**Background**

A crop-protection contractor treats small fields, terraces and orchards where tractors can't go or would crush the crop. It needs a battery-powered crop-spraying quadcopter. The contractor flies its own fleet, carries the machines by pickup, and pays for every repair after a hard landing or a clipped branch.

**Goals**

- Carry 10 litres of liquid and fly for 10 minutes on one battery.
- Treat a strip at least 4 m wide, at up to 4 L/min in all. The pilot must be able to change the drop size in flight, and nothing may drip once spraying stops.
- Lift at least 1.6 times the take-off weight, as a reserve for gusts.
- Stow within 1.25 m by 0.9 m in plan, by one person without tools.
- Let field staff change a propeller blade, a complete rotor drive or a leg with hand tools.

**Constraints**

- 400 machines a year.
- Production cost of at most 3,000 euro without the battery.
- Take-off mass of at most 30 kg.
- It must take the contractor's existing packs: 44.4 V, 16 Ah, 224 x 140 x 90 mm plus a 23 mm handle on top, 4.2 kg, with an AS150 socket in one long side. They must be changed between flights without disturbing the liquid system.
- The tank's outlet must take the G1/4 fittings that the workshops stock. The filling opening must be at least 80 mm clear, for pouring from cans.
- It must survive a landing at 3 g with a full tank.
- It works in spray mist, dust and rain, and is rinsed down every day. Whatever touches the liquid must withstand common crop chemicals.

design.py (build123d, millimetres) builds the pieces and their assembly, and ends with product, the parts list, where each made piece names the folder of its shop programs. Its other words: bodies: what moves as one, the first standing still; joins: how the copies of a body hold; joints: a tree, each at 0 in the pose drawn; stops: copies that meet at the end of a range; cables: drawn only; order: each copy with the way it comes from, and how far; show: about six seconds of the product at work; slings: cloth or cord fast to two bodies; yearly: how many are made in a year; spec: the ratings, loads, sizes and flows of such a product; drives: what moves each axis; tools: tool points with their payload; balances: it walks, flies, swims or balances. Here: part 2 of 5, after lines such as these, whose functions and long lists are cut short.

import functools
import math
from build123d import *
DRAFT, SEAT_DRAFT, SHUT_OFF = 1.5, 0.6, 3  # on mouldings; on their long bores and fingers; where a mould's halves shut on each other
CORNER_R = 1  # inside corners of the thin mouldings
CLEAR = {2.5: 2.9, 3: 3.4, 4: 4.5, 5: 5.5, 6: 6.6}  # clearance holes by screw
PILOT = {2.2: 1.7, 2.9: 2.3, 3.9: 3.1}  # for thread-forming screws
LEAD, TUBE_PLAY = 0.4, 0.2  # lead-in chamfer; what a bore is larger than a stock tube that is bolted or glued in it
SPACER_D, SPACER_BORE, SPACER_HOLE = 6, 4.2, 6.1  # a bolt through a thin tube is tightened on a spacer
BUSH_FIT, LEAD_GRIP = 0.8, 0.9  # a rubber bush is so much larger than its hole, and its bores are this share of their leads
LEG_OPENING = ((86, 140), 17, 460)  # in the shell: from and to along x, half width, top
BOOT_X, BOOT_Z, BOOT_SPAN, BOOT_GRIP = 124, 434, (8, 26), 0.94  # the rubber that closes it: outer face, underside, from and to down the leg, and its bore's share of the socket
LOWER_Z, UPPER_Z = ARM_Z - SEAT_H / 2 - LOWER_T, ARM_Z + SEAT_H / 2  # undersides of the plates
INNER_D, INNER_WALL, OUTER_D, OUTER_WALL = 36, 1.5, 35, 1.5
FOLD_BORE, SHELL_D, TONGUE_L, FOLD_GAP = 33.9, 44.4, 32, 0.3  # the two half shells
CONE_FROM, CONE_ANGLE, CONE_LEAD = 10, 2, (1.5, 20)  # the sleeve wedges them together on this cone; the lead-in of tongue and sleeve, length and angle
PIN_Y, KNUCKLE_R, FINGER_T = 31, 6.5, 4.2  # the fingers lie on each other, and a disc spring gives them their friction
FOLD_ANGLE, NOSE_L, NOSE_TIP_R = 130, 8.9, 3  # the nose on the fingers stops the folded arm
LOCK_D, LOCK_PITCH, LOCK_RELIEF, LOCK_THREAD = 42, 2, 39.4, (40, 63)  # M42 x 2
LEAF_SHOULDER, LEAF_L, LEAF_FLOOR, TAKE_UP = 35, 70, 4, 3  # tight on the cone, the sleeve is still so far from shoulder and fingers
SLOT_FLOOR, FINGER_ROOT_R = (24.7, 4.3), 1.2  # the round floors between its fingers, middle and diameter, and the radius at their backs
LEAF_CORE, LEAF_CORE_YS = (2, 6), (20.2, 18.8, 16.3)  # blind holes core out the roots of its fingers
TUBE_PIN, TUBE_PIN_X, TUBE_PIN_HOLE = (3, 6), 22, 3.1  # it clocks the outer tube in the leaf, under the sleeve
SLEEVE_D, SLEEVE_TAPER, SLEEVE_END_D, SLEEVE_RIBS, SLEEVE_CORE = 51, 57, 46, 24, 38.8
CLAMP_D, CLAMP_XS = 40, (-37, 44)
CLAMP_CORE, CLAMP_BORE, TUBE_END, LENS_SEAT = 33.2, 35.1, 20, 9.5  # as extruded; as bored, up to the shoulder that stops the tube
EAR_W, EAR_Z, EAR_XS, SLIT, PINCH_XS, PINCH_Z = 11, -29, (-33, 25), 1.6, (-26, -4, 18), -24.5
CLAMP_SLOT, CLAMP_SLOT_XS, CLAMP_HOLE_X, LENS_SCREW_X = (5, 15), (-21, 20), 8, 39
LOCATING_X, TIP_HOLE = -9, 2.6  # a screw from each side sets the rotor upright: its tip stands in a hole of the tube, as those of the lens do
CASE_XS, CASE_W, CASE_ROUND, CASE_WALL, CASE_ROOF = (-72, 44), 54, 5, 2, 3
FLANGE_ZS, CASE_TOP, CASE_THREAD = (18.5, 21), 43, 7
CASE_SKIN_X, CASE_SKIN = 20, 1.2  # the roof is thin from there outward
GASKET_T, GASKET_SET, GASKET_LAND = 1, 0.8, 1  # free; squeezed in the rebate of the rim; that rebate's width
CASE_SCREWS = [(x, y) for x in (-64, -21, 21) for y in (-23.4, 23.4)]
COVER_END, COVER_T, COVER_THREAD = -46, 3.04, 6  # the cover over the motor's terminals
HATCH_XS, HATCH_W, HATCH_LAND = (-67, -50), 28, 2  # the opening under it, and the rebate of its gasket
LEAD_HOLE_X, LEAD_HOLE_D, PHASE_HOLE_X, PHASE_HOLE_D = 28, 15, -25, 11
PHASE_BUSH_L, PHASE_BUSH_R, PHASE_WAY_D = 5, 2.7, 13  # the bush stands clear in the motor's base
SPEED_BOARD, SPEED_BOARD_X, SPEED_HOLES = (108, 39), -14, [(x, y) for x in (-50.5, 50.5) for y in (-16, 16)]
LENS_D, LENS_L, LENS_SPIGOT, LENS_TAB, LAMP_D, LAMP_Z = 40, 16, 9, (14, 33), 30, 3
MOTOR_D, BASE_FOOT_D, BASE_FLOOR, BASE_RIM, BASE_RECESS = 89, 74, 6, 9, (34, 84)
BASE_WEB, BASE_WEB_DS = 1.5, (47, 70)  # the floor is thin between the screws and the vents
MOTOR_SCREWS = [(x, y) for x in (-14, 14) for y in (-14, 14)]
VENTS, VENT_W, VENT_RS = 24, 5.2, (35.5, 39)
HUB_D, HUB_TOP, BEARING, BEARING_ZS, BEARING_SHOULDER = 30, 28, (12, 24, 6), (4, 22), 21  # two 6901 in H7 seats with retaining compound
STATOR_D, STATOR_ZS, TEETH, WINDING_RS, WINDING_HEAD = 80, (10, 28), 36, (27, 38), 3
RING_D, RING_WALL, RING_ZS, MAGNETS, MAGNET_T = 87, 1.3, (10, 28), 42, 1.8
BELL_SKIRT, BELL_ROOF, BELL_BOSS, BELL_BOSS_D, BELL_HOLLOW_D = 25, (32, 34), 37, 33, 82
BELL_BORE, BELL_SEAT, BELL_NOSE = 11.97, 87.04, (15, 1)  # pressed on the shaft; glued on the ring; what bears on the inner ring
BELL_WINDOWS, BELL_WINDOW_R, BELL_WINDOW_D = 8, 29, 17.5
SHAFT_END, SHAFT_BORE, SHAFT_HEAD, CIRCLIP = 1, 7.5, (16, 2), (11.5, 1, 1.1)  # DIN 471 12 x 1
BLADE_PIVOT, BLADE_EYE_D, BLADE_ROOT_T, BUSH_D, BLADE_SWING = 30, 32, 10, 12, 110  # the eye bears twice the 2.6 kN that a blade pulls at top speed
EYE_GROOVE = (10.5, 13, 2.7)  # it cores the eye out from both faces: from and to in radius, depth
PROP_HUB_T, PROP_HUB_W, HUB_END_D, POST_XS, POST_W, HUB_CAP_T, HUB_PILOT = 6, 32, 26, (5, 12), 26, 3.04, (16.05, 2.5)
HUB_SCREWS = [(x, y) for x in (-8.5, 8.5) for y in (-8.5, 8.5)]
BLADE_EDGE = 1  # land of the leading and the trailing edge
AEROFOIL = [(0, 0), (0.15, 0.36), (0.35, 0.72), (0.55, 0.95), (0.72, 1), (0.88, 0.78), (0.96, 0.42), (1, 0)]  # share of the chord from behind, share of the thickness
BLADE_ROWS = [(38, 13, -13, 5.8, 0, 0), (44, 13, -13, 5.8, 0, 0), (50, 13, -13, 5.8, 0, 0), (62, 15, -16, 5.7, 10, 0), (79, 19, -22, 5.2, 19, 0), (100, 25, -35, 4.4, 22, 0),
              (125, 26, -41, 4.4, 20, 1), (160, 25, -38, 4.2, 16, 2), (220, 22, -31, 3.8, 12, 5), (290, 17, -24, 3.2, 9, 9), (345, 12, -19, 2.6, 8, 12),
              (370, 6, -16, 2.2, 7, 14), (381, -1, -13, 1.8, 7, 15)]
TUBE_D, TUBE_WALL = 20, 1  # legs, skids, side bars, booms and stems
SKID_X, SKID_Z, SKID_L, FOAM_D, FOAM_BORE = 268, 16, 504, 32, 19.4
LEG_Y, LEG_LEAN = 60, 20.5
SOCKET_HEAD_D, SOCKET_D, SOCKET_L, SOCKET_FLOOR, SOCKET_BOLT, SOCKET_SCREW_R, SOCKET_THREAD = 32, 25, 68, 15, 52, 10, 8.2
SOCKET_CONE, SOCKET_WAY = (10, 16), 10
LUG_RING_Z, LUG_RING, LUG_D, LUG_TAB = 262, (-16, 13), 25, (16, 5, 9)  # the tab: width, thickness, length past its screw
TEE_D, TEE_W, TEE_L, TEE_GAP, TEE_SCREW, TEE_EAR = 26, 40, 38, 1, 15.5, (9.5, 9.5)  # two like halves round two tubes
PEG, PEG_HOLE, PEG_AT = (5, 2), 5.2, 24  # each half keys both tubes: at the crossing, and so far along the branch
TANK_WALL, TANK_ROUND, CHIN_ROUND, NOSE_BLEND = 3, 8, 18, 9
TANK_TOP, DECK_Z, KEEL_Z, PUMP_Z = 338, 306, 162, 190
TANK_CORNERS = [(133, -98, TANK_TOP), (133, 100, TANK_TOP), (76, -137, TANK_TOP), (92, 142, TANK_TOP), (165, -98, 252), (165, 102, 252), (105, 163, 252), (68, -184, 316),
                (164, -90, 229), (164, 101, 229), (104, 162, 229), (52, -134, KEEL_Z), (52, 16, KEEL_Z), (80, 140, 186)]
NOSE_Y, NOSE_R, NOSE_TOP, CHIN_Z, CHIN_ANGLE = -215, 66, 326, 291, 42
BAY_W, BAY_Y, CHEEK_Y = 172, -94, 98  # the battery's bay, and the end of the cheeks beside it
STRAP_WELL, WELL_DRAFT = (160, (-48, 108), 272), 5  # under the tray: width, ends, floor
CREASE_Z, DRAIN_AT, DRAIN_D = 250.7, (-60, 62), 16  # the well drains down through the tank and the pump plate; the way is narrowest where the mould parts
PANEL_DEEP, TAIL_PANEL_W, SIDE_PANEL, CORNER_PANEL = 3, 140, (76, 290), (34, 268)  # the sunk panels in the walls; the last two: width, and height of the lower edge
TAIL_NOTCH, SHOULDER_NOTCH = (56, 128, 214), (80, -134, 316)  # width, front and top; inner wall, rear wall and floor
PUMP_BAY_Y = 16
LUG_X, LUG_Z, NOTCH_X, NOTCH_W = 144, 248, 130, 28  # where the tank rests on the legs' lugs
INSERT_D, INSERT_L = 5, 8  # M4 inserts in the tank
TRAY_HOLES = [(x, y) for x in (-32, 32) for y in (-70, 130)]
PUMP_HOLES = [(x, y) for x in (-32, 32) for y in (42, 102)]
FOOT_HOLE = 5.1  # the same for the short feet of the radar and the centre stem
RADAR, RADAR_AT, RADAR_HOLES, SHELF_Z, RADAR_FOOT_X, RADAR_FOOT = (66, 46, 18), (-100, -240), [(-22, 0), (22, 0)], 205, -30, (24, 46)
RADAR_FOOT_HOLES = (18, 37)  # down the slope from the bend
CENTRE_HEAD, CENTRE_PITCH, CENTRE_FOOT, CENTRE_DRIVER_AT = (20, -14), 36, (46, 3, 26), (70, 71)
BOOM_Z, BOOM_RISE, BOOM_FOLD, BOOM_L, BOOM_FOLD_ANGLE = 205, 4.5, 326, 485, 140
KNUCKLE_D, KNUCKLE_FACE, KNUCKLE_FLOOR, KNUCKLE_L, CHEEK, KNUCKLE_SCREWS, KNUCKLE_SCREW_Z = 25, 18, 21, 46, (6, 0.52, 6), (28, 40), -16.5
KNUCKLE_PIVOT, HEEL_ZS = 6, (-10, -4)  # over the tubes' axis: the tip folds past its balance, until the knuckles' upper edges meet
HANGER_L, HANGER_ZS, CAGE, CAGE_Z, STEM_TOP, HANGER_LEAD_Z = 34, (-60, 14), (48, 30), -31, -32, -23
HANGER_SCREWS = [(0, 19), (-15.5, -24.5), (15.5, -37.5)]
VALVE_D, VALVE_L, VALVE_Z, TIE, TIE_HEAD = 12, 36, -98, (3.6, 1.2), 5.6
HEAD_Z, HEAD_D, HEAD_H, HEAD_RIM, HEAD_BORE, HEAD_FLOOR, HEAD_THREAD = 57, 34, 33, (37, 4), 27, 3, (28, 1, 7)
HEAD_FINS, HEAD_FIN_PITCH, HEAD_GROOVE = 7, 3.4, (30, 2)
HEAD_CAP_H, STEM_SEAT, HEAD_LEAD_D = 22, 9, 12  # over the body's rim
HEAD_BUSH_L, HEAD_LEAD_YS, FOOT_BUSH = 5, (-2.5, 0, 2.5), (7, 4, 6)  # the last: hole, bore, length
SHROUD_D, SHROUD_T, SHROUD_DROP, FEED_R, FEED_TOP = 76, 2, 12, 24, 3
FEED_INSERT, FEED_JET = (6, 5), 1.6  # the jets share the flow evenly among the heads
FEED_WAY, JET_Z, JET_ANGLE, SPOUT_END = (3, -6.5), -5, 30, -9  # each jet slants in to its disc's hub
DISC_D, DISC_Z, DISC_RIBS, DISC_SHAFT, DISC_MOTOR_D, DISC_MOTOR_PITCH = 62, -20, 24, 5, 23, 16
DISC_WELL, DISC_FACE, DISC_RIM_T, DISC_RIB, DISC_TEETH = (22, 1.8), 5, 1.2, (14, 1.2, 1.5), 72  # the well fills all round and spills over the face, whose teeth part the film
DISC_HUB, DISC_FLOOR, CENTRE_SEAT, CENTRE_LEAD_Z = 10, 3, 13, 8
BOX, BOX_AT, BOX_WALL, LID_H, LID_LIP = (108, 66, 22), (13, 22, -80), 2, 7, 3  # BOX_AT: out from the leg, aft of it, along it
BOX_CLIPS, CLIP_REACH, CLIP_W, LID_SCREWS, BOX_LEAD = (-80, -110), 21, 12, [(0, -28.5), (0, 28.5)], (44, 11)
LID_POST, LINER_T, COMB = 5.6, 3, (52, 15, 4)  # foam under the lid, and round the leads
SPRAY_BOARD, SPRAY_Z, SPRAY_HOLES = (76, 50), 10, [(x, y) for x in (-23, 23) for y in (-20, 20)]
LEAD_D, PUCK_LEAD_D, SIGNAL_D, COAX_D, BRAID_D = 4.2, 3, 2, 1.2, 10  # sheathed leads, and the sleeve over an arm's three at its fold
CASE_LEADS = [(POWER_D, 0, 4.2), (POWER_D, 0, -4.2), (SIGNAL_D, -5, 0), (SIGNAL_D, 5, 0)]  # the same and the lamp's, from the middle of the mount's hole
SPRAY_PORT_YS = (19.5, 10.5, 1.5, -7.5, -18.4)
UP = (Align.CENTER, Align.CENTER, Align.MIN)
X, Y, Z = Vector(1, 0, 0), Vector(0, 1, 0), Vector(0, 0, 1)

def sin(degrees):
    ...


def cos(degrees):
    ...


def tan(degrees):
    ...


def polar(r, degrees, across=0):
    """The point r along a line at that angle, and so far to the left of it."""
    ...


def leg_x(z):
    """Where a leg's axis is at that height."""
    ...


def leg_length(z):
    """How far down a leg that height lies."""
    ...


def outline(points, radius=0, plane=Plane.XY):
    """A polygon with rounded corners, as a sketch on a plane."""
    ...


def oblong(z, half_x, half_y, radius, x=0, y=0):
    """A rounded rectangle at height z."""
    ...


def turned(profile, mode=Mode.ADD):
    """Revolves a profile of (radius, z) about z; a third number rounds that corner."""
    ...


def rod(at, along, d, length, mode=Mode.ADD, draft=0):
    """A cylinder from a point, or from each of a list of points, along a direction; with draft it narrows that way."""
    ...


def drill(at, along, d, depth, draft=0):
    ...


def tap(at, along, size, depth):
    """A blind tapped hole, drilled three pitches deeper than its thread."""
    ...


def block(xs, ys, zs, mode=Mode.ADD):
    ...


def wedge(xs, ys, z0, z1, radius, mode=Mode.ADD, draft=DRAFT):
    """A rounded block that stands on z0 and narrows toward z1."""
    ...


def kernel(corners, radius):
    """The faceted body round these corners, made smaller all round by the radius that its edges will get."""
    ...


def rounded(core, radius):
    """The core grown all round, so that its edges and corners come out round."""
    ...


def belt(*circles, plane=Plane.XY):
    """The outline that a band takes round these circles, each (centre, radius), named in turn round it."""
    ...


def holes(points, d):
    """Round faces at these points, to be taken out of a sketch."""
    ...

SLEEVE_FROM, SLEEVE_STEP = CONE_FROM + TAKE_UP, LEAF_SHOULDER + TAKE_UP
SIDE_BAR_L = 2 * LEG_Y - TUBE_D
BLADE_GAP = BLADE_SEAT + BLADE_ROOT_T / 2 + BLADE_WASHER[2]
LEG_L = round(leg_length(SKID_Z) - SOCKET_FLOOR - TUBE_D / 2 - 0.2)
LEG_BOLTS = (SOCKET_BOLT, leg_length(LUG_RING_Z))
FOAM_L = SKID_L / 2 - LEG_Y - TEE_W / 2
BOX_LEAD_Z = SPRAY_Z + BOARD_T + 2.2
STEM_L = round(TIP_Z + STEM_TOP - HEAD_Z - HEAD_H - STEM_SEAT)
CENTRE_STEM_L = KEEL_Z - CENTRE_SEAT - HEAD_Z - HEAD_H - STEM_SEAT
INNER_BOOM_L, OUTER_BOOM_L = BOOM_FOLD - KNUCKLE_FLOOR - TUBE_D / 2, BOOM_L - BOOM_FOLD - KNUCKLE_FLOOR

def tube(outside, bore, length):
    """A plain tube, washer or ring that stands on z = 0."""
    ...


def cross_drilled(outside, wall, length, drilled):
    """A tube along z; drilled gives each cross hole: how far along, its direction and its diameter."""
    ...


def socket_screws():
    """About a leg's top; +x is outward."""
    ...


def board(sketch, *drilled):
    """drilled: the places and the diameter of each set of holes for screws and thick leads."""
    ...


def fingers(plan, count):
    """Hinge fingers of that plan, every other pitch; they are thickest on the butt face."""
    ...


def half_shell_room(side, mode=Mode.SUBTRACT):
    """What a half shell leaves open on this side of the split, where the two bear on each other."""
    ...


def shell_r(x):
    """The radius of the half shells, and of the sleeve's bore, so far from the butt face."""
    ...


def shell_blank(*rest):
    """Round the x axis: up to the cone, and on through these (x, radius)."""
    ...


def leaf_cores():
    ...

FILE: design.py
def finger_roots(plan, back, count):
    """What ties so many fingers together under the knuckle: the slots have round floors, and the back runs into the shell with a radius."""
    toe, half, (y, d) = back + FINGER_ROOT_R, (count - 0.5) * FINGER_T, SLOT_FLOOR
    foot = shell_r(toe + FINGER_ROOT_R)
    with BuildSketch() as cove:
        with Locations((back, foot)):
            Rectangle(2 * FINGER_ROOT_R, 2 * FINGER_ROOT_R)
        with Locations((toe, foot + FINGER_ROOT_R)):
            Circle(FINGER_ROOT_R, mode=Mode.SUBTRACT)
    band = [(x, side * (half - x * tan(SEAT_DRAFT))) for x, side in ((0, 1), (0, -1), (TONGUE_L, -1), (TONGUE_L, 1))]
    with BuildPart() as roots:
        extrude(plan, SHELL_D / 2, both=True)
        revolve(cove.sketch.face(), Axis.X)
        extrude(outline(band, plane=Plane.XZ), y, Y, mode=Mode.INTERSECT)
        drill([(0, y, (2 * k - count) * FINGER_T) for k in range(1, count)], X, d, TONGUE_L, draft=-SEAT_DRAFT)
    return roots.part


def fold_leaf_moulding():
    back = CONE_FROM - FOLD_GAP
    with BuildSketch() as plan:
        add(belt(((0, PIN_Y), KNUCKLE_R), ((0, PIN_Y + NOSE_L), NOSE_TIP_R)))
        add(outline([(0, 14), (back, 14), (back, 24), (5.5, PIN_Y + 3), (0, PIN_Y)]))
    with BuildPart() as leaf:
        shell_blank((LEAF_SHOULDER, shell_r(LEAF_SHOULDER)), (LEAF_L, shell_r(LEAF_SHOULDER) - (LEAF_L - LEAF_SHOULDER) * tan(SEAT_DRAFT)))
        half_shell_room(-1)
        add([fingers(plan.sketch, 4), finger_roots(plan.sketch, back, 4)])
        drill((0, 0, 0), X, FOLD_BORE, LEAF_L, draft=-SEAT_DRAFT)
        drill(leaf_cores(), X, *LEAF_CORE, draft=DRAFT)
    return leaf.part


def leaf_end_profile():
    """(radius, x) of the leaf's turned end, from its tip back to the shoulder."""
    neck, (start, end) = LOCK_RELIEF / 2, LOCK_THREAD
    return [(neck - LEAD, LEAF_L), (neck, LEAF_L - LEAD), (neck, end + LOCK_D / 2 - neck), (LOCK_D / 2, end), (LOCK_D / 2, start), (neck, start), (neck, LEAF_SHOULDER)]


def make_fold_leaf():
    with BuildPart() as leaf:
        add(fold_leaf_moulding())
        revolve(outline([(x, r) for r, x in [*leaf_end_profile(), (30, LEAF_SHOULDER), (30, LEAF_L)]]).face(), Axis.X, mode=Mode.SUBTRACT)
        drill((LEAF_FLOOR, 0, 0), X, OUTER_D + TUBE_PLAY, LEAF_L)
        drill((LEAF_L, 0, 0), -X, OUTER_D + TUBE_PLAY + 2 * LEAD, LEAD, draft=45)
        drill((0, PIN_Y, -30), Z, 5.1, 60)
        drill((TUBE_PIN_X, 0, 0), Y, TUBE_PIN_HOLE, SHELL_D)
    return leaf.part


def lock_sleeve_moulding():
    """Along z, with its mouth on z = 0."""
    length, taper, step = (x - SLEEVE_FROM for x in (LEAF_L, SLEEVE_TAPER, SLEEVE_STEP))
    slope, r, (lead, flare) = tan(SEAT_DRAFT), SLEEVE_D / 2, CONE_LEAD
    mouth = shell_r(SLEEVE_FROM + lead)
    with BuildPart() as sleeve:
        turned([(mouth, lead), (mouth + lead * tan(flare), 0), (r, 0), (r - taper * slope, taper), (SLEEVE_END_D / 2, length), (SLEEVE_CORE / 2, length), (SLEEVE_CORE / 2 + (length - step) * slope, step),
                (shell_r(SLEEVE_STEP), step)])
        with PolarLocations(r - 0.6, SLEEVE_RIBS):
            Cone(2, 1.4, taper - 3, align=UP)
    return sleeve.part


def make_lock_sleeve():
    with BuildPart() as sleeve:
        add(lock_sleeve_moulding())
        drill((0, 0, SLEEVE_STEP - SLEEVE_FROM), Z, LOCK_D, LEAF_L)
    return sleeve.part


# ---- Power unit

def mount_section():
    """The extruded section: flange, ring and ears."""
    with BuildSketch() as section:
        Circle(CLAMP_D / 2)
        add(outline([(-CASE_W / 2, FLANGE_ZS[1]), (-CASE_W / 2, FLANGE_ZS[0]), (CASE_W / 2, FLANGE_ZS[0]), (CASE_W / 2, FLANGE_ZS[1])]))
        add(outline([(-EAR_W / 2, EAR_Z), (EAR_W / 2, EAR_Z), (EAR_W / 2, 0), (-EAR_W / 2, 0)], 1.5))
        fillet([v for v in section.vertices() if abs(math.hypot(v.X, v.Y) - CLAMP_D / 2) < 0.01 and abs(v.Y) > 1], 1)
        Circle(CLAMP_CORE / 2, mode=Mode.SUBTRACT)
    return section.sketch


def case_outline(z, inset=0):
    return oblong(z, (CASE_XS[1] - CASE_XS[0]) / 2 - inset, CASE_W / 2 - inset, max(CASE_ROUND - inset, 3.5), sum(CASE_XS) / 2)


def speed_screws():
    return [(SPEED_BOARD_X + x, y) for x, y in SPEED_HOLES]


def make_motor_mount():
    under, top = FLANGE_ZS
    with BuildPart() as mount:
        extrude(Plane.YZ.offset(CASE_XS[0]) * mount_section(), CASE_XS[1] - CASE_XS[0])
        extrude(case_outline(-40), 80, mode=Mode.INTERSECT)
        block((CASE_XS[0], CLAMP_XS[0]), (-30, 30), (-40, under), Mode.SUBTRACT)
        for x, way, d, deep in ((CLAMP_XS[0], X, CLAMP_BORE, TUBE_END - CLAMP_XS[0]), (CLAMP_XS[1], -X, OUTER_D, LENS_SEAT)):
            drill((x, 0, 0), way, d, deep)
            drill((x, 0, 0), way, d + 2 * LEAD, LEAD, draft=45)
        for xs in ((CLAMP_XS[0], EAR_XS[0]), (EAR_XS[1], CLAMP_XS[1])):
            block(xs, (-10, 10), (-40, -CLAMP_D / 2 - 0.5), Mode.SUBTRACT)
        block(CLAMP_XS, (-SLIT / 2, SLIT / 2), (-40, 0), Mode.SUBTRACT)
        with BuildSketch(Plane.XZ):
            with Locations(*((x, 0) for x in CLAMP_SLOT_XS)):
                SlotOverall(CLAMP_SLOT[1], CLAMP_SLOT[0], rotation=90)
            add(holes([(x, 0) for x in (LOCATING_X, CLAMP_HOLE_X, LENS_SCREW_X)], 2.5) + holes([(x, PINCH_Z) for x in PINCH_XS], 3))
        extrude(amount=30, both=True, mode=Mode.SUBTRACT)
        drill([(x, 0, PINCH_Z) for x in PINCH_XS], Y, CLEAR[3], 10)
        drill([(x, y, top) for x, y in CASE_SCREWS], -Z, CLEAR[3], top - under)
        drill([(x, y, top) for x, y in speed_screws()], -Z, 2.5, top - under + 0.5)
        drill((LEAD_HOLE_X, 0, top), -Z, LEAD_HOLE_D, 12)
    return mount.part


def case_room(grow=0, xs=CASE_XS):
    """The pocket, or the part of it between xs: it keeps clear of the screws, and its corners suit a 6.35 cutter."""
    with BuildSketch() as room:
        add(case_outline(0, CASE_WALL))
        add(oblong(0, (xs[1] - xs[0]) / 2, CASE_W, 0, sum(xs) / 2), mode=Mode.INTERSECT)
        add(holes(CASE_SCREWS, 6.6), mode=Mode.SUBTRACT)
        offset(amount=-3.4)
        offset(amount=3.4 + grow)
    return room.sketch


def case_skin():
    """Where the roof is thin."""
    return case_room(xs=(CASE_SKIN_X, CASE_XS[1]))


def hatch(z, grow=0):
    """The opening through which the motor's leads are screwed on."""
    return oblong(z, (HATCH_XS[1] - HATCH_XS[0]) / 2 + grow, HATCH_W / 2 + grow, 3.5 + grow, sum(HATCH_XS) / 2)


def cover_screws():
    return [(x, y) for x, y in CASE_SCREWS if x < COVER_END]


def case_leads():
    """They come up through the gasket and are soldered on the board's top, so that no wire end stands over the mount: diameter and place of each."""
    return [(d, LEAD_HOLE_X + x, y) for d, x, y in CASE_LEADS]


def make_case_gasket():
    """It seals the rim and the leads, and takes the board's heat to the mount."""
    with BuildPart() as gasket:
        with BuildSketch():
            add(case_room(GASKET_LAND - 0.1))
            add(holes(speed_screws(), CLEAR[2.5]), mode=Mode.SUBTRACT)
            for d, x, y in case_leads():
                add(holes([(x, y)], LEAD_GRIP * d), mode=Mode.SUBTRACT)
        extrude(amount=GASKET_T)
    return gasket.part


def make_controller_case():
    """Open underneath; its rim is on z = 0."""
    high = CASE_TOP - FLANGE_ZS[1]
    with BuildPart() as case:
        extrude(case_outline(0), high)
        chamfer(case.faces().sort_by(Axis.Z)[-1].edges(), LEAD)
        extrude(case_room(), high - CASE_ROOF, mode=Mode.SUBTRACT)
        extrude(case_room(GASKET_LAND), GASKET_SET, mode=Mode.SUBTRACT)
        extrude(case_skin(), high - CASE_SKIN, mode=Mode.SUBTRACT)
        extrude(hatch(high), -CASE_ROOF, mode=Mode.SUBTRACT)
        extrude(hatch(high, HATCH_LAND), -GASKET_SET, mode=Mode.SUBTRACT)
        tap([(x, y, high) for x, y in cover_screws()], -Z, 3, COVER_THREAD)
        tap([(x, y, 0) for x, y in CASE_SCREWS], Z, 3, CASE_THREAD)
        drill([(x, y, high) for x, y in MOTOR_SCREWS], -Z, CLEAR[4], CASE_ROOF)
        drill((PHASE_HOLE_X, 0, high), -Z, PHASE_HOLE_D, CASE_ROOF)
    return case.part


def make_terminal_cover():
    with BuildPart() as cover:
        with BuildSketch():
            add(oblong(0, (COVER_END - CASE_XS[0]) / 2, CASE_W / 2, CASE_ROUND, (COVER_END + CASE_XS[0]) / 2))
            add(holes(cover_screws(), CLEAR[3]), mode=Mode.SUBTRACT)
        extrude(amount=COVER_T)
    return cover.part


def make_cover_gasket():
    with BuildPart() as gasket:
        extrude(hatch(0, HATCH_LAND - 0.1), GASKET_T)
    return gasket.part


def phase_ways():
    """The bores of the bush under the motor."""
    return [polar(PHASE_BUSH_R, angle) for angle in (-60, 180, 60)]


def make_speed_board():
    return board(oblong(0, SPEED_BOARD[0] / 2, SPEED_BOARD[1] / 2, 2), (SPEED_HOLES, 3.2), ([(x - SPEED_BOARD_X, y) for _, x, y in case_leads()[:2]], 3))


def lens_moulding():
    """Along z, with its shoulder on z = 0; the lug points to +x."""
    r, spigot = LENS_D / 2, OUTER_D / 2 - 0.05
    with BuildPart() as lens:
        turned([(0, LENS_L), (9, LENS_L - 0.5), (15.5, LENS_L - 2.5), (17.5, LENS_L - 6), (18, 4, CORNER_R), (r - 0.1, 2.8), (r, 0), (spigot, 0, LEAD), (spigot - 0.1, -LENS_SPIGOT + LEAD),
                (spigot - 0.1 - LEAD, -LENS_SPIGOT), (0, -LENS_SPIGOT)])
        wedge((14, LENS_TAB[1]), (-LENS_TAB[0] / 2, LENS_TAB[0] / 2), 0, 10, 4)
        wedge((r - 1.6, LENS_TAB[1] - 2.5), (2.5 - LENS_TAB[0] / 2, LENS_TAB[0] / 2 - 2.5), 0, 7.5, 2, Mode.SUBTRACT)
        fillet(lens.edges(Select.LAST).group_by(Axis.Z)[-1], CORNER_R)
        turned([(0, -LENS_SPIGOT), (LAMP_D / 2 + 0.25, -LENS_SPIGOT), (LAMP_D / 2 + 0.1, LAMP_Z), (14.2, LAMP_Z), (14, LENS_L - 5, 2 * CORNER_R), (8, LENS_L - 3), (0, LENS_L - 2.6)], Mode.SUBTRACT)
    return lens.part


def make_lens():
    with BuildPart() as lens:
        add(lens_moulding())
        drill((0, -LENS_D / 2, LENS_SCREW_X - CLAMP_XS[1]), Y, TIP_HOLE, LENS_D)  # for the tips of its screws
    return lens.part


def make_lamp_board():
    with BuildSketch() as disc:
        Circle(LAMP_D / 2)
    return board(disc.sketch)


def base_profile():
    """(radius, z) round the base as turned, from the lower bearing's mouth outward."""
    r, seat, hub, shoulder = MOTOR_D / 2, BEARING[1] / 2 + 0.01, HUB_D / 2 - 0.02, BEARING_SHOULDER / 2
    return [(seat + LEAD, 0), (BASE_FOOT_D / 2, 0), (r, BASE_FLOOR), (r, BASE_RIM), (BASE_RECESS[0] / 2, BASE_RIM), (BASE_RECESS[0] / 2, STATOR_ZS[0]), (hub, STATOR_ZS[0]), (hub, HUB_TOP - LEAD),
            (hub - LEAD, HUB_TOP), (seat + LEAD, HUB_TOP), (seat, HUB_TOP - LEAD), (seat, BEARING_ZS[1]), (shoulder, BEARING_ZS[1]), (shoulder, BEARING_ZS[0] + BEARING[2]),
            (seat, BEARING_ZS[0] + BEARING[2]), (seat, LEAD)]


def make_motor_base():
    with BuildPart() as base:
        turned(base_profile())
        turned([(d / 2, z) for d, z in zip((*BASE_RECESS, *BASE_RECESS[::-1]), (BASE_FLOOR, BASE_FLOOR, BASE_RIM, BASE_RIM))], Mode.SUBTRACT)
        turned([(d / 2, z) for d, z in zip((*BASE_WEB_DS, *BASE_WEB_DS[::-1]), (BASE_WEB, BASE_WEB, BASE_FLOOR, BASE_FLOOR))], Mode.SUBTRACT)
        with BuildSketch():
            with PolarLocations(sum(VENT_RS) / 2, VENTS):
                SlotCenterToCenter(VENT_RS[1] - VENT_RS[0], VENT_W)
            add(holes(MOTOR_SCREWS, 4) + holes([(PHASE_HOLE_X, 0)], PHASE_WAY_D))
        extrude(amount=BASE_FLOOR, mode=Mode.SUBTRACT)
    return base.part


def make_stator():
    (low, high), (inner, outer) = STATOR_ZS, WINDING_RS
    with BuildPart() as stator:
        with BuildSketch(Plane.XY.offset(low)):
            Circle(STATOR_D / 2)
            with PolarLocations(STATOR_D / 2, TEETH):
                Rectangle(3, 1.8, mode=Mode.SUBTRACT)  # the slots' mouths
            with PolarLocations(21, 8):
                Circle(4, mode=Mode.SUBTRACT)
            Circle(HUB_D / 2, mode=Mode.SUBTRACT)
        extrude(amount=high - low)
        with BuildSketch(Plane.XY.offset(low - WINDING_HEAD)):
            with PolarLocations((inner + outer) / 2, TEETH, 180 / TEETH):
                Rectangle(outer - inner, 4.2)  # the coils
        extrude(amount=high - low + 2 * WINDING_HEAD)
    return stator.part


def make_magnet_ring():
    bore = RING_D / 2 - RING_WALL
    with BuildPart() as ring:
        with BuildSketch(Plane.XY.offset(RING_ZS[0])):
            Circle(RING_D / 2)
            Circle(bore, mode=Mode.SUBTRACT)
            with PolarLocations(bore - MAGNET_T, MAGNETS):
                Rectangle(MAGNET_T + 0.3, 4.8, align=(Align.MIN, Align.CENTER))
        extrude(amount=RING_ZS[1] - RING_ZS[0])
    return ring.part


def make_motor_bell():
    r, bore, ring, boss, hollow = (d / 2 for d in (MOTOR_D, BELL_BORE, BELL_SEAT, BELL_BOSS_D, BELL_HOLLOW_D))
    nose, relief = BELL_NOSE[0] / 2, HUB_TOP + BELL_NOSE[1]
    with BuildPart() as bell:
        turned([(bore, HUB_TOP), (ring, HUB_TOP), (ring, BELL_SKIRT), (r, BELL_SKIRT), (r, BELL_ROOF[0]), (r - 2, BELL_ROOF[1]), (boss, BELL_ROOF[1]), (boss, BELL_BOSS), (bore + LEAD, BELL_BOSS), (bore, BELL_BOSS - LEAD)])
        turned([(nose, HUB_TOP), (hollow, HUB_TOP), (hollow, BELL_ROOF[0]), (boss, BELL_ROOF[0]), (boss, relief), (nose, relief)], Mode.SUBTRACT)
        with BuildSketch(Plane.XY.offset(RING_ZS[1])):
            with PolarLocations(BELL_WINDOW_R, BELL_WINDOWS, 180 / BELL_WINDOWS):
                Circle(BELL_WINDOW_D / 2)
            add(holes(HUB_SCREWS, 3))
        extrude(amount=10, mode=Mode.SUBTRACT)
    return bell.part


def shaft_profile():
    r, head, groove = BEARING[0] / 2, SHAFT_HEAD[0] / 2, CIRCLIP[0] / 2
    top, seat = BELL_BOSS + SHAFT_HEAD[1], BEARING_ZS[0]
    return [(SHAFT_BORE / 2, SHAFT_END), (r - LEAD, SHAFT_END), (r, SHAFT_END + LEAD), (r, seat - CIRCLIP[2]), (groove, seat - CIRCLIP[2]), (groove, seat), (r, seat), (r, BELL_BOSS), (head, BELL_BOSS),
            (head, top - LEAD), (head - LEAD, top), (SHAFT_BORE / 2, top)]


def make_motor_shaft():
    with BuildPart() as shaft:
        turned(shaft_profile())
    return shaft.part


# ---- Propeller

def hub_outline():
    return belt(((-BLADE_PIVOT, 0), HUB_END_D / 2), ((0, 0), PROP_HUB_W / 2), ((BLADE_PIVOT, 0), HUB_END_D / 2))


def blade_pivots():
    return [(side * BLADE_PIVOT, 0) for side in (1, -1)]


def hub_posts(z):
    return [oblong(z, (POST_XS[1] - POST_XS[0]) / 2, POST_W / 2, 2, side * sum(POST_XS) / 2) for side in (-1, 1)]


def make_prop_hub():
    with BuildPart() as hub:
        extrude(hub_outline(), PROP_HUB_T)
        for post in hub_posts(PROP_HUB_T):
            extrude(post, BLADE_GAP)
        drill((0, 0, 0), Z, *HUB_PILOT)  # its pilot on the shaft's head
        drill([(x, y, 0) for x, y in HUB_SCREWS], Z, 3.2, PROP_HUB_T + BLADE_GAP)
        drill([(x, y, 0) for x, y in blade_pivots()], Z, 6, PROP_HUB_T)
    return hub.part


def make_hub_cap():
    with BuildPart() as cap:
        with BuildSketch():
            add(hub_outline())
            add(holes(HUB_SCREWS, CLEAR[3]) + holes(blade_pivots(), 6.2), mode=Mode.SUBTRACT)
        extrude(amount=HUB_CAP_T)
    return cap.part


def bush_profile():
    r = BUSH_D / 2
    return [(3.1, BLADE_GAP), (r - 0.3, BLADE_GAP), (r, BLADE_GAP - 0.3), (r, 0), (3.1, 0)]


def make_blade_bush():
    with BuildPart() as bush:
        turned(bush_profile())
    return bush.part


def blade_chord(row, hand, y):
    """The point of a blade's chord line that lies so far ahead of its pivot."""
    return Vector(row[0] - BLADE_PIVOT, hand * y, row[5] + y * tan(row[4]))


def blade_rows():
    """The table, with a faired row between each two from the third on."""
    rows, last = BLADE_ROWS, len(BLADE_ROWS) - 1
    slopes = [[(b - a) / (after[0] - before[0]) for a, b in zip(before, after)] for before, after in ((rows[max(k - 1, 0)], rows[min(k + 1, last)]) for k in range(last + 1))]
    between = [[(a + b) / 2 + (after[0] - before[0]) * (m - n) / 8 for a, b, m, n in zip(before, after, *slopes[k:k + 2])] for k, (before, after) in enumerate(zip(rows, rows[1:]))]
    return sorted(map(tuple, rows + between[2:]))

def blade(hand):
    """One blade about its pivot, pointing along x; hand 1 turns anticlockwise."""
    sections, even = [], list(range(len(AEROFOIL)))
    for row in blade_rows():
        r, lead, trail, thick, twist, rise = row
        flat = max(0, 1 - twist / 10) if r < 60 else 0  # the root is flat; from it the aerofoil grows
        edge, back = BLADE_EDGE + flat * (thick - 1 - BLADE_EDGE), 0.75 - flat / 4  # the share of the thickness over the chord
        upper, lower = ([blade_chord(row, hand, trail + (lead - trail) * along) + Z * side * (edge / 2 + (thick - edge) * share * full) for along, full in AEROFOIL]
                        for side, share in ((1, back), (-1, 1 - back)))
        with BuildLine() as section:
            add(Edge.make_spline(upper, parameters=even))
            Line(upper[-1], lower[-1])
            add(Edge.make_spline(lower[::-1], parameters=even))
            Line(lower[0], upper[0])
        sections.append(Face(section.wire()))
    (inner, outer, deep), face = EYE_GROOVE, BLADE_ROOT_T / 2
    lean = deep * tan(DRAFT)
    with BuildPart() as part:
        loft(sections)
        Cylinder(BLADE_EYE_D / 2, BLADE_ROOT_T)
        for side in (1, -1):
            turned([(inner, side * face), (inner + lean, side * (face - deep)), (outer - lean, side * (face - deep)), (outer, side * face)], Mode.SUBTRACT)
        Cylinder(BUSH_D / 2 + 0.1, BLADE_ROOT_T, mode=Mode.SUBTRACT)
    return part.part


def make_blade_ccw():
    return blade(1)


def make_blade_cw():
    return blade(-1)


# ---- Landing gear; what sits on a leg has z up along it and x outward

PLUMB = Vector(sin(LEG_LEAN), 0, cos(LEG_LEAN))  # upright, as a leg sees it
LEVEL = Vector(cos(LEG_LEAN), 0, -sin(LEG_LEAN))  # and outward


def socket_profile():
    head, r, bore, way = SOCKET_HEAD_D / 2, SOCKET_D / 2, (TUBE_D + TUBE_PLAY) / 2, SOCKET_WAY / 2
    return [(way, -SOCKET_FLOOR), (bore, -SOCKET_FLOOR), (bore, LEAD - SOCKET_L), (bore + LEAD, -SOCKET_L), (r - LEAD, -SOCKET_L), (r, LEAD - SOCKET_L), (r, -SOCKET_CONE[1]), (head, -SOCKET_CONE[0]),
            (head, 7), (way, 7)]


def make_leg_socket():
    with BuildPart() as socket:
        turned(socket_profile())
        split(bisect_by=Plane((0, 0, 0), z_dir=PLUMB), keep=Keep.BOTTOM)
        tap([LEVEL * x + Y * y for x, y in socket_screws()], -PLUMB, 4, SOCKET_THREAD)
        drill((0, -20, -SOCKET_BOLT), Y, SPACER_HOLE, 40)
    return socket.part


def upright():
    """The product's own axes, as a leg sees them."""
    return Plane(-LEVEL * leg_x(LOWER_Z) - PLUMB * LOWER_Z, x_dir=LEVEL, z_dir=PLUMB)


def make_leg_boot():
    """Stretched over a leg's socket, and squeezed in the shell's opening."""
    ((near, far), half, top), squeeze = LEG_OPENING, BUSH_FIT / 2
    head, r = (BOOT_GRIP * d / 2 for d in (SOCKET_HEAD_D, SOCKET_D))
    with BuildPart() as boot:
        extrude(upright() * oblong(top + squeeze, (far - near) / 2 + squeeze, half + squeeze, half - 3, (near + far) / 2), BOOT_Z - top - squeeze, taper=-SHUT_OFF)
        split(bisect_by=Plane(upright().from_local_coords((BOOT_X, 0, 0)), z_dir=LEVEL), keep=Keep.BOTTOM)
        block((-far, far), (-far, far), [-down for down in BOOT_SPAN], Mode.INTERSECT)
        turned([(0, 0), (head, 0), (head, -SOCKET_CONE[0]), (r, -SOCKET_CONE[1]), (r, -SOCKET_L), (0, -SOCKET_L)], Mode.SUBTRACT)
    return boot.part


def leg_holes():
    """For the socket, the lug and the two tees; from the leg's foot."""
    foot = SOCKET_FLOOR + LEG_L
    return [*((foot - down, Y, SPACER_HOLE) for down in LEG_BOLTS), *((foot - down, X, PEG_HOLE) for down in (leg_length(BOOM_Z), leg_length(SKID_Z) - PEG_AT))]


def make_leg():
    return cross_drilled(TUBE_D, TUBE_WALL, LEG_L, leg_holes())


def lug_screw():
    """Where the lug's screw leaves the tab's top."""
    return LEVEL * (LUG_X - leg_x(LUG_RING_Z)) + PLUMB * (LUG_Z - LUG_RING_Z)


def tank_lug_moulding():
    (low, high), (wide, thick, past), seat = LUG_RING, LUG_TAB, lug_screw()
    with BuildPart() as tab:
        wedge((seat.X - past, 0), (-wide / 2, wide / 2), low, high, 3)
        split(bisect_by=Plane(seat, z_dir=PLUMB), keep=Keep.BOTTOM)
        split(bisect_by=Plane(seat - PLUMB * thick, z_dir=PLUMB), keep=Keep.TOP)
    with BuildPart() as lug:
        rod((0, 0, low), Z, LUG_D + 0.3, high - low, draft=SEAT_DRAFT)
        add(tab.part)
        drill((0, 0, high), -Z, TUBE_D - 1, high - low, draft=-SEAT_DRAFT)
    return lug.part


def make_tank_lug():
    with BuildPart() as lug:
        add(tank_lug_moulding())
        drill((0, 0, -20), Z, TUBE_D + TUBE_PLAY, 40)
        drill((0, -20, 0), Y, SPACER_HOLE, 40)
        drill(lug_screw(), -PLUMB, CLEAR[4], 8)
    return lug.part


def half_barrel(at, along, length, closed=False):
    """Half a sleeve for a 20 tube, over the split on z = 0; its end faces lean in toward the crown."""
    r, lean = TEE_D / 2, TEE_D / 2 * tan(DRAFT)
    side = Plane(at, x_dir=along, z_dir=Vector(along).cross(Z))
    with BuildPart() as barrel:
        rod(at, along, TEE_D, length)
        extrude(outline([(0, TEE_GAP / 2), (length, TEE_GAP / 2), (length - lean, r + 1), (0 if closed else lean, r + 1)], plane=side), r + 1, both=True, mode=Mode.INTERSECT)
    return barrel.part


def make_tee_half():
    """The through tube lies along x and the branch along y; the other half is the same, turned about y."""
    ears = [(side * TEE_SCREW, TEE_SCREW, TEE_GAP / 2) for side in (1, -1)]
    with BuildPart() as half:
        add([half_barrel((-TEE_W / 2, 0, 0), X, TEE_W), half_barrel((0, 0, 0), Y, TEE_L, True)])
        rod(ears, Z, TEE_EAR[0], TEE_EAR[1] - TEE_GAP / 2, draft=DRAFT)
        wedge((-TEE_SCREW, TEE_SCREW), (0, TEE_SCREW), TEE_GAP / 2, 4, 1)
        drill((-TEE_W, 0, 0), X, TUBE_D, 2 * TEE_W)
        drill((0, 0, 0), Y, TUBE_D, TEE_L)
        rod([(0, y, TUBE_D / 2 + 1) for y in (0, PEG_AT)], -Z, PEG[0], PEG[1] + 1, draft=DRAFT)
        drill(ears[0], Z, 4.2, 10, -SEAT_DRAFT)
        drill(ears[1], Z, PILOT[3.9], 10, -SEAT_DRAFT)
    return half.part


def skid_holes():
    return [(SKID_L / 2 + y, X, PEG_HOLE) for y in (-LEG_Y, LEG_Y)]


def make_skid():
    return cross_drilled(TUBE_D, TUBE_WALL, SKID_L, skid_holes())


def make_skid_sleeve():
    return tube(FOAM_D, FOAM_BORE, FOAM_L)


def side_bar_holes():
    """The middle one sets the boom's rise."""
    end, turn = PEG_AT - TUBE_D / 2, LEG_LEAN - BOOM_RISE
    return [(end, X, PEG_HOLE), (SIDE_BAR_L / 2, Vector(sin(turn), -cos(turn)), PEG_HOLE), (SIDE_BAR_L - end, X, PEG_HOLE)]


def make_side_bar():
    return cross_drilled(TUBE_D, TUBE_WALL, SIDE_BAR_L, side_bar_holes())


def box_clip_screws():
    """In the box's own frame: x runs up the leg, y forward, z outward."""
    return [(along - BOX_AT[2], BOX_AT[1] - CLIP_REACH) for along in BOX_CLIPS]


def make_leg_box():
    (long, wide, high), wall = BOX, BOX_WALL
    with BuildPart() as box:
        wedge((-long / 2, long / 2), (-wide / 2, wide / 2), high, 0, 6)
        fillet(box.faces().sort_by(Axis.Z)[0].edges(), CORNER_R + wall)
        wedge((wall - long / 2, long / 2 - wall), (wall - wide / 2, wide / 2 - wall), high, wall, 6 - wall, Mode.SUBTRACT)
        fillet(box.edges(Select.LAST).group_by(Axis.Z)[0], CORNER_R)
        for points, top, d in ((SPRAY_HOLES, SPRAY_Z, 5.6), (box_clip_screws(), SPRAY_Z - 0.5, 7.4), (LID_SCREWS, high, 5.6)):
            rod([(x, y, top) for x, y in points], -Z, d, top - 1, draft=-1)
        drill([(x, y, SPRAY_Z) for x, y in SPRAY_HOLES], -Z, PILOT[2.9] + 0.1, SPRAY_Z - 1.5, SEAT_DRAFT)
        drill([(x, y, high) for x, y in LID_SCREWS], -Z, PILOT[2.9] + 0.1, 10, SEAT_DRAFT)
        drill([(x, y, 0) for x, y in box_clip_screws()], Z, PILOT[3.9] + 0.1, SPRAY_Z - 1.7, SEAT_DRAFT)
        wedge((-long / 2 - 3, 4 - long / 2), (-BOX_LEAD[0] / 2, BOX_LEAD[0] / 2), high - BOX_LEAD[1], high, 1, Mode.SUBTRACT, -SHUT_OFF)  # for the leads
    return box.part


def make_leg_box_lid():
    """The box's rim lies on z = 0; the posts of the screws set how far the liner is squeezed."""
    half_x, half_y = BOX[0] / 2 + BOX_WALL + 0.4, BOX[1] / 2 + BOX_WALL + 0.4
    screws = [(x, y, 0) for x, y in LID_SCREWS]
    with BuildPart() as lid:
        wedge((-half_x, half_x), (-half_y, half_y), -LID_LIP, LID_H - LID_LIP, 8)
        fillet(lid.faces().sort_by(Axis.Z)[-1].edges(), CORNER_R + BOX_WALL)
        wedge((BOX_WALL - half_x, half_x - BOX_WALL), (BOX_WALL - half_y, half_y - BOX_WALL), -LID_LIP, LID_H - LID_LIP - BOX_WALL, 6, Mode.SUBTRACT)
        fillet(lid.edges(Select.LAST).group_by(Axis.Z)[-1], CORNER_R)
        rod(screws, Z, LID_POST, LID_H - LID_LIP - 1, draft=-DRAFT)
        drill(screws, Z, 3.2, LID_H)
    return lid.part


def make_lid_liner():
    with BuildPart() as liner:
        with BuildSketch():
            RectangleRounded(*BOX[:2], 6)
            add(holes(LID_SCREWS, LID_POST), mode=Mode.SUBTRACT)
        extrude(amount=LINER_T)
    return liner.part


def make_lead_comb():
    """It closes the box's notch from inside; y runs down from the rim."""
    wide, high, thick = COMB
    with BuildPart() as comb:
        with BuildSketch():
            Rectangle(wide, high, align=(Align.CENTER, Align.MIN))
            add(holes([(y, BOX[2] - BOX_LEAD_Z) for y in SPRAY_PORT_YS], LEAD_GRIP * LEAD_D), mode=Mode.SUBTRACT)
        extrude(amount=thick)
    return comb.part


def make_spray_board():
    return board(oblong(0, SPRAY_BOARD[0] / 2, SPRAY_BOARD[1] / 2, 3), (SPRAY_HOLES, 3.2))


def make_box_clip():
    """P-clip round a leg, with its tab against the box."""
    with BuildPart() as clip:
        Cylinder(BOX_AT[0], CLIP_W)
        block((BOX_AT[0] - 2, BOX_AT[0]), (0, CLIP_REACH + 7), (-CLIP_W / 2, CLIP_W / 2))
        Cylinder(TUBE_D / 2, CLIP_W, mode=Mode.SUBTRACT)
        drill((BOX_AT[0], CLIP_REACH, 0), -X, 4.3, 2)
    return clip.part


# ---- Booms

def make_inner_boom():
    return cross_drilled(TUBE_D, TUBE_WALL, INNER_BOOM_L, [(PEG_AT - TUBE_D / 2, X, PEG_HOLE)])


def boom_knuckle_moulding():
    """The pivot lies over the y axis and the tube comes from -x; the other knuckle is the same, turned about z."""
    (r, near, far), slope = CHEEK, tan(SEAT_DRAFT)
    length, face = KNUCKLE_L - KNUCKLE_FACE, -KNUCKLE_FACE
    top, (low, high) = KNUCKLE_PIVOT + r, HEEL_ZS
    with BuildSketch(Plane.XZ) as side:
        with Locations((0, KNUCKLE_PIVOT)):
            Circle(r)
        add(outline([(face, top - face * slope), (0, top), (0, KNUCKLE_PIVOT), (r, KNUCKLE_PIVOT), (-face, high), (-face, low - face * slope), (face, low + face * slope)]))  # with the heel
    with BuildPart() as cheek:
        extrude(side.sketch, 10, both=True)
        extrude(outline([(face, near + face * slope), (-face, near - face * slope), (-face, far + face * slope), (face, far - face * slope)]), 20, both=True, mode=Mode.INTERSECT)
    with BuildPart() as knuckle:
        rod((face, 0, 0), -X, KNUCKLE_D, length, draft=SEAT_DRAFT)
        extrude(outline([(y, z) for y, z in ((-EAR_W / 2, -21), (EAR_W / 2, -21), (EAR_W / 2, -8), (-EAR_W / 2, -8))], 2, Plane.YZ.offset(face)), -length, taper=SEAT_DRAFT)
        add(cheek.part)
        drill((-KNUCKLE_FLOOR, 0, 0), -X, TUBE_D - 1, length, draft=-SEAT_DRAFT)
        extrude(outline([(-KNUCKLE_FLOOR - 1, -0.7), (-KNUCKLE_FLOOR - 1, 0.7), (-KNUCKLE_L, 1), (-KNUCKLE_L, -1)]), -25, mode=Mode.SUBTRACT)  # slit
    return knuckle.part


def make_boom_knuckle():
    with BuildPart() as knuckle:
        add(boom_knuckle_moulding())
        drill((-KNUCKLE_FLOOR, 0, 0), -X, TUBE_D, KNUCKLE_L)
        drill((0, -10, KNUCKLE_PIVOT), Y, 5.1, 20)
        drill([(-x, -10, KNUCKLE_SCREW_Z) for x in KNUCKLE_SCREWS], Y, 3.2, 20)
    return knuckle.part


def hanger_half(hand, hole):
    """Over the split on z = 0; y is up along the stem, and the boom comes from -x (hand 1) or from +x."""
    (low, high), (wide, tall), gap = HANGER_ZS, CAGE, TEE_GAP / 2
    boom = Vector(-hand * cos(BOOM_RISE), -sin(BOOM_RISE), 0)
    screws = [(hand * x, y, gap) for x, y in HANGER_SCREWS]
    with BuildPart() as half:
        wedge((-wide / 2, wide / 2), (CAGE_Z - tall / 2, CAGE_Z + tall / 2), gap, TEE_D / 2 + 0.5, 4)
        wedge((2 - wide / 2, wide / 2 - 2), (CAGE_Z - tall / 2 + 2, CAGE_Z + tall / 2 - 2), 3, TEE_D / 2 + 0.5, 2, Mode.SUBTRACT, -DRAFT)
        add([half_barrel((0, low, 0), Y, high - low), half_barrel((0, 0, 0), boom, HANGER_L, True)])
        rod(screws, Z, TEE_EAR[0], TEE_EAR[1] - gap, draft=DRAFT)
        wedge((-4, 4), (high - 4, HANGER_SCREWS[0][1]), gap, 4, 1)
        drill((0, low, 0), Y, TUBE_D, high - low - 3)
        drill((0, 0, 0), boom, TUBE_D, HANGER_L + 1)
        drill(screws, Z, hole, 10, -SEAT_DRAFT)
        drill((0, HANGER_LEAD_Z, 5), Z, 7, 10, draft=-DRAFT)  # for the motor's lead
    return half.part


def make_hanger_face():
    return hanger_half(1, 4.2)


def make_hanger_back():
    return hanger_half(-1, PILOT[3.9])


def make_stem():
    return tube(TUBE_D, TUBE_D - 2 * TUBE_WALL, STEM_L)


def make_centre_stem():
    return tube(TUBE_D, TUBE_D - 2 * TUBE_WALL, CENTRE_STEM_L)


def centre_foot_profile():
    (d, thick, long), r, bore = CENTRE_FOOT, SOCKET_D / 2, (TUBE_D + TUBE_PLAY) / 2
    return [(8, 0), (8, -CENTRE_SEAT), (bore, -CENTRE_SEAT), (bore, LEAD - long), (bore + LEAD, -long), (r - LEAD, -long), (r, LEAD - long), (r, -thick), (d / 2, -thick), (d / 2, 0)]


def make_centre_foot():
    with BuildPart() as foot:
        turned(centre_foot_profile())
        drill([(side * CENTRE_PITCH / 2, 0, 0) for side in (-1, 1)], -Z, FOOT_HOLE, CENTRE_FOOT[1])
        drill((0, 0, -CENTRE_LEAD_Z), Y, FOOT_BUSH[0], 20)  # for the motor's leads
    return foot.part


def make_drip_valve():
    r, half = VALVE_D / 2, VALVE_L / 2
    with BuildPart() as valve:
        side = [(1.5, 8), (3.1, 8), (3.1, half), (r - 1, half), (r - 1, half - 2), (r, half - 2), (r, 9), (r - 0.8, 8.2), (r, 7.4)]
        turned(side + [(x, -z) for x, z in side[::-1]])
    return valve.part


# ---- Spray heads

def head_body_profile():
    r, rim, (thread, _, deep) = HEAD_D / 2, HEAD_RIM[0] / 2, HEAD_THREAD
    return [(3, 0), (r - LEAD, 0), (r, LEAD), (r, HEAD_H - HEAD_RIM[1]), (rim, HEAD_H - HEAD_RIM[1]), (rim, HEAD_H), (thread / 2, HEAD_H), (thread / 2, HEAD_H - deep), (HEAD_BORE / 2, HEAD_H - deep),
            (HEAD_BORE / 2, HEAD_FLOOR), (3, HEAD_FLOOR)]


def head_grooves():
    """The lower edge of each groove between the cooling fins."""
    return [4 + k * HEAD_FIN_PITCH for k in range(HEAD_FINS)]


def disc_motor_screws():
    return [(0, side * DISC_MOTOR_PITCH / 2) for side in (-1, 1)]


def make_head_body():
    with BuildPart() as body:
        turned(head_body_profile())
        with BuildSketch(Plane.XZ):
            with Locations(*((HEAD_GROOVE[0] / 2, z) for z in head_grooves())):
                Rectangle(HEAD_D / 2 - HEAD_GROOVE[0] / 2, HEAD_GROOVE[1], align=(Align.MIN, Align.MIN))
        revolve(axis=Axis.Z, mode=Mode.SUBTRACT)
        drill([(x, y, 0) for x, y in disc_motor_screws()], Z, CLEAR[2.5], HEAD_FLOOR)
    return body.part


def head_cap_profile():
    """Its shoulder lies on z = 0."""
    thread, rim, bore, hole = HEAD_THREAD[0] / 2, HEAD_RIM[0] / 2, (TUBE_D + TUBE_PLAY) / 2, HEAD_LEAD_D / 2
    return [(hole, -6), (thread - 0.7, -6), (thread, -5.3), (thread, -2), (thread - 0.8, -2), (thread - 0.8, 0), (rim, 0), (rim, 2), (15, 3), (11.5, 12), (11.5, HEAD_CAP_H), (bore + LEAD, HEAD_CAP_H),
            (bore, HEAD_CAP_H - LEAD), (bore, STEM_SEAT), (hole, STEM_SEAT)]


def make_head_cap():
    with BuildPart() as cap:
        turned(head_cap_profile())
    return cap.part


def shroud_moulding():
    r, t, seat = SHROUD_D / 2, SHROUD_T, HEAD_D / 2 + 0.1
    with BuildPart() as shroud:
        turned([(3, 0), (seat, 0), (seat + 0.1, 2), (seat + 1.7, 2), (seat + 1.8, 0), (r - 3, -4), (r - 0.2, -7), (r, -SHROUD_DROP), (r - t, -SHROUD_DROP), (r - t - 0.2, -7.8), (r - 4, -5.8),
                (seat + 1.5, -t), (3, -t)])
        rod((FEED_R, 0, -3), Z, 10, FEED_TOP + 3, draft=DRAFT)
        rod((FEED_R, 0, -t), -Z, 7.6, -t - SPOUT_END, draft=DRAFT)  # the spout over the disc
        drill((FEED_R, 0, FEED_TOP), -Z, FEED_INSERT[0], FEED_INSERT[1] + 0.5)
        drill((FEED_R, 0, FEED_TOP), -Z, FEED_WAY[0], FEED_TOP - FEED_WAY[1])
        drill([(x, y, 0) for x, y in disc_motor_screws()], -Z, CLEAR[2.5], t)
    return shroud.part


def jet():
    """Where the jet leaves the feed's way, and its direction."""
    return Vector(FEED_R, 0, JET_Z), Vector(-cos(JET_ANGLE), 0, -sin(JET_ANGLE))


def make_shroud():
    with BuildPart() as shroud:
        add(shroud_moulding())
        drill(*jet(), FEED_JET, 8)
    return shroud.part


def make_feed_fitting():
    with BuildPart() as fitting:
        turned([(1, -4), (2.5, -4), (2.5, 0), (5, 0), (5, 5), (5.5, 5), (5.5, 15), (4.5, 15), (4.5, 17), (3.1, 17), (3.1, 5), (1, 5)])
    return fitting.part


def make_disc():
    """Its underside's middle is on z = 0; the shaft stands on the hub's floor."""
    r, well, floor, (long, wide, high) = DISC_D / 2, DISC_WELL[0] / 2, DISC_WELL[1], DISC_RIB
    with BuildPart() as disc:
        turned([(1.6, 0), (well + 1.8, 0), (well + 2.4, 2.4), (r - 2, DISC_FACE - DISC_RIM_T), (r, DISC_FACE - DISC_RIM_T), (r, DISC_FACE), (well + 0.1, DISC_FACE), (well, floor), (4.8, floor),
                (4.6, DISC_HUB), (1.6, DISC_HUB)])
        with BuildSketch(Plane.XY.offset(DISC_FACE)):
            with PolarLocations((well + r) / 2, DISC_RIBS):
                Rectangle(long, wide)
        extrude(amount=high)
        with BuildSketch():
            with PolarLocations(r, DISC_TEETH):
                RegularPolygon(1.1, 4)
        extrude(amount=DISC_FACE, mode=Mode.SUBTRACT)
        extrude(shaft_end(DISC_FLOOR), DISC_HUB, taper=-SEAT_DRAFT, mode=Mode.SUBTRACT)
    return disc.part


def shaft_end(z):
    """The disc motor's shaft has a flat."""
    with BuildSketch(Plane.XY.offset(z)) as end:
        Circle(DISC_SHAFT / 2)
        with Locations((DISC_SHAFT / 2, 0)):
            Rectangle(0.6, DISC_SHAFT, mode=Mode.SUBTRACT)
    return end.sketch


def make_disc_stator():
    with BuildPart() as stator:
        turned([(DISC_SHAFT / 2 + 0.03, 0), (DISC_MOTOR_D / 2, 0), (DISC_MOTOR_D / 2, 4), (4.5, 4), (4.5, 6), (9, 6), (9, 14), (4.5, 14), (4.5, 16), (DISC_SHAFT / 2 + 0.03, 16)])
        drill([(x, y, 0) for x, y in disc_motor_screws()], Z, 2.5, 4)
    return stator.part


def make_disc_rotor():
    r, end = DISC_MOTOR_D / 2, DISC_Z + DISC_FLOOR - HEAD_FLOOR
    with BuildPart() as rotor:
        turned([(0, end + DISC_HUB - DISC_FLOOR), (DISC_SHAFT / 2, end + DISC_HUB - DISC_FLOOR), (DISC_SHAFT / 2, 16.1), (9.4, 16.1), (9.4, 5), (r, 5), (r, 17), (r - 1.5, 18.5), (0, 18.5)])
        extrude(shaft_end(end), DISC_HUB - DISC_FLOOR)
        drill((0, 0, end), Z, 3, 7)
    return rotor.part


def make_shaft_seal():
    """V-ring on the shaft; its lip runs on the shroud at z = 0."""
    with BuildPart() as seal:
        turned([(DISC_SHAFT / 2, -1.5), (DISC_SHAFT / 2, -4), (4.5, -4), (4.5, -2), (3.6, -1.7), (4.8, -0.4), (4.8, 0), (4.2, 0)])
    return seal.part


# ---- Tank

def chin():
    """The plane under the nose: x across, y down the slope, z into the tank."""
    return Plane((0, NOSE_Y - NOSE_R, CHIN_Z), x_dir=X, z_dir=(0, sin(CHIN_ANGLE), cos(CHIN_ANGLE)))


def tank_inserts():
    """Each insert's mouth, and the way into the tank."""
    x, y = CENTRE_HEAD
    return ([((side * LUG_X, y, LUG_Z), Z) for side in (1, -1) for y in (LEG_Y, -LEG_Y)] + [((x, y, DECK_Z), -Z) for x, y in TRAY_HOLES]
            + [((x, y, PUMP_Z), Z) for x, y in PUMP_HOLES] + [((x + side * CENTRE_PITCH / 2, y, KEEL_Z), Z) for side in (-1, 1)]
            + [(radar_foot(along), chin().z_dir) for along in RADAR_FOOT_HOLES])


def radar_foot(along):
    """A point of the chin under the radar's bracket, so far down the slope from the shelf's top."""
    return chin().from_local_coords((RADAR_FOOT_X, (CHIN_Z - SHELF_Z) / sin(CHIN_ANGLE) + along, 0))


def bay(xs, ys, zs, wall, draft=0):
    """A round-edged room that is sunk into the tank; the inside of the wall follows it."""
    xs, ys, zs = ((low - wall, high + wall) for low, high in (xs, ys, zs))
    with BuildPart() as room:
        wedge(xs, ys, *zs[::-1], 0, draft=draft)
        fillet(room.edges(), 5 + wall)
    return room.part


def drain(wall):
    """Two cones that meet on the crease, from the strap well and from the pump's bay."""
    low, high = PUMP_Z - TANK_WALL, STRAP_WELL[2] + TANK_WALL
    with BuildPart() as room:
        turned([(0, low), *((DRAIN_D / 2 + wall + abs(z - CREASE_Z) * tan(WELL_DRAFT), z) for z in (low, CREASE_Z, high)), (0, high)])
    return Pos(*DRAIN_AT) * room.part


def panel(first, second, third, wide, low, wall):
    """A shallow field that is sunk into the facet through these corners, from that height up; the first two lie level, anticlockwise round the tank."""
    a, b, c = map(Vector, (first, second, third))
    facet = Plane((a + b) / 2, x_dir=b - a, z_dir=(b - a).cross(c - a))
    return facet * bay((-wide / 2, wide / 2), ((low - a.Z) / facet.y_dir.Z, 150), (-PANEL_DEEP, 20), wall)


def wall_details(wall):
    """The panels in the sides, the rear corners and the tail, and the notches in the shoulders and under the tail."""
    _, side_top, _, tail_top, front, rear, tail, _, _, _, tail_low, _, _, tail_foot = TANK_CORNERS
    (x, y, z), (wide, near, top) = SHOULDER_NOTCH, TAIL_NOTCH
    right = [panel(front, rear, side_top, *SIDE_PANEL, wall), panel(rear, tail, tail_top, *CORNER_PANEL, wall), bay((x, 200), (-200, y), (z, 400), wall)]
    channel = [panel(low, (-low[0], *low[1:]), high, TAIL_PANEL_W, KEEL_Z, wall) for low, high in ((tail, tail_top), (tail_low, tail), (tail_foot, tail_low))]
    return [*right, *(room.mirror(Plane.YZ) for room in right), *channel, bay((-wide / 2, wide / 2), (near, 200), (100, top), wall)]


@functools.cache
def tank_body(wall=0):
    with BuildPart() as nose:
        with BuildSketch(Plane.XY.offset(KEEL_Z + 22)):
            with Locations((0, NOSE_Y + 80)):
                SlotCenterToCenter(160, 2 * (NOSE_R - TANK_ROUND), rotation=90)
        extrude(amount=NOSE_TOP - TANK_ROUND - KEEL_Z - 22)
        split(bisect_by=Plane((0, -110, 0), z_dir=Y), keep=Keep.BOTTOM)
        split(bisect_by=chin().offset(TANK_ROUND), keep=Keep.TOP)
        fillet(nose.faces().filter_by(chin()).edges().filter_by_position(Axis.Z, KEEL_Z + 30, NOSE_TOP), CHIN_ROUND - TANK_ROUND)
    with BuildPart() as pocket:
        Cylinder(INSERT_D / 2 + wall, 2 * (INSERT_L + 1 + wall))
        if wall:
            fillet(pocket.edges().filter_by(GeomType.CIRCLE), wall)
    bays = [bay((-BAY_W / 2, BAY_W / 2), (BAY_Y, 200), (DECK_Z, 400), wall), bay((-200, 200), (CHEEK_Y, 210), (DECK_Z + 1, 410), wall),
            bay((-200, 200), (PUMP_BAY_Y, 200), (100, PUMP_Z), wall), bay((-STRAP_WELL[0] / 2, STRAP_WELL[0] / 2), STRAP_WELL[1], (STRAP_WELL[2], DECK_Z + 10), wall, WELL_DRAFT)]
    bays += [bay(xs, (y - NOTCH_W / 2, y + NOTCH_W / 2), (110, LUG_Z), wall) for xs in ((NOTCH_X, 190), (-190, -NOTCH_X)) for y in (-LEG_Y, LEG_Y)]
    with BuildPart() as body:
        add(rounded(kernel(tuple((side * x, y, z) for x, y, z in TANK_CORNERS for side in (-1, 1)), TANK_ROUND), TANK_ROUND - wall))
        add(rounded(nose.part, TANK_ROUND - wall))
        fillet(body.edges(Select.NEW), NOSE_BLEND)
        add(bays + [drain(wall)] + wall_details(wall) + [Plane(at, z_dir=way) * pocket.part for at, way in tank_inserts()], mode=Mode.SUBTRACT)
    return body.part
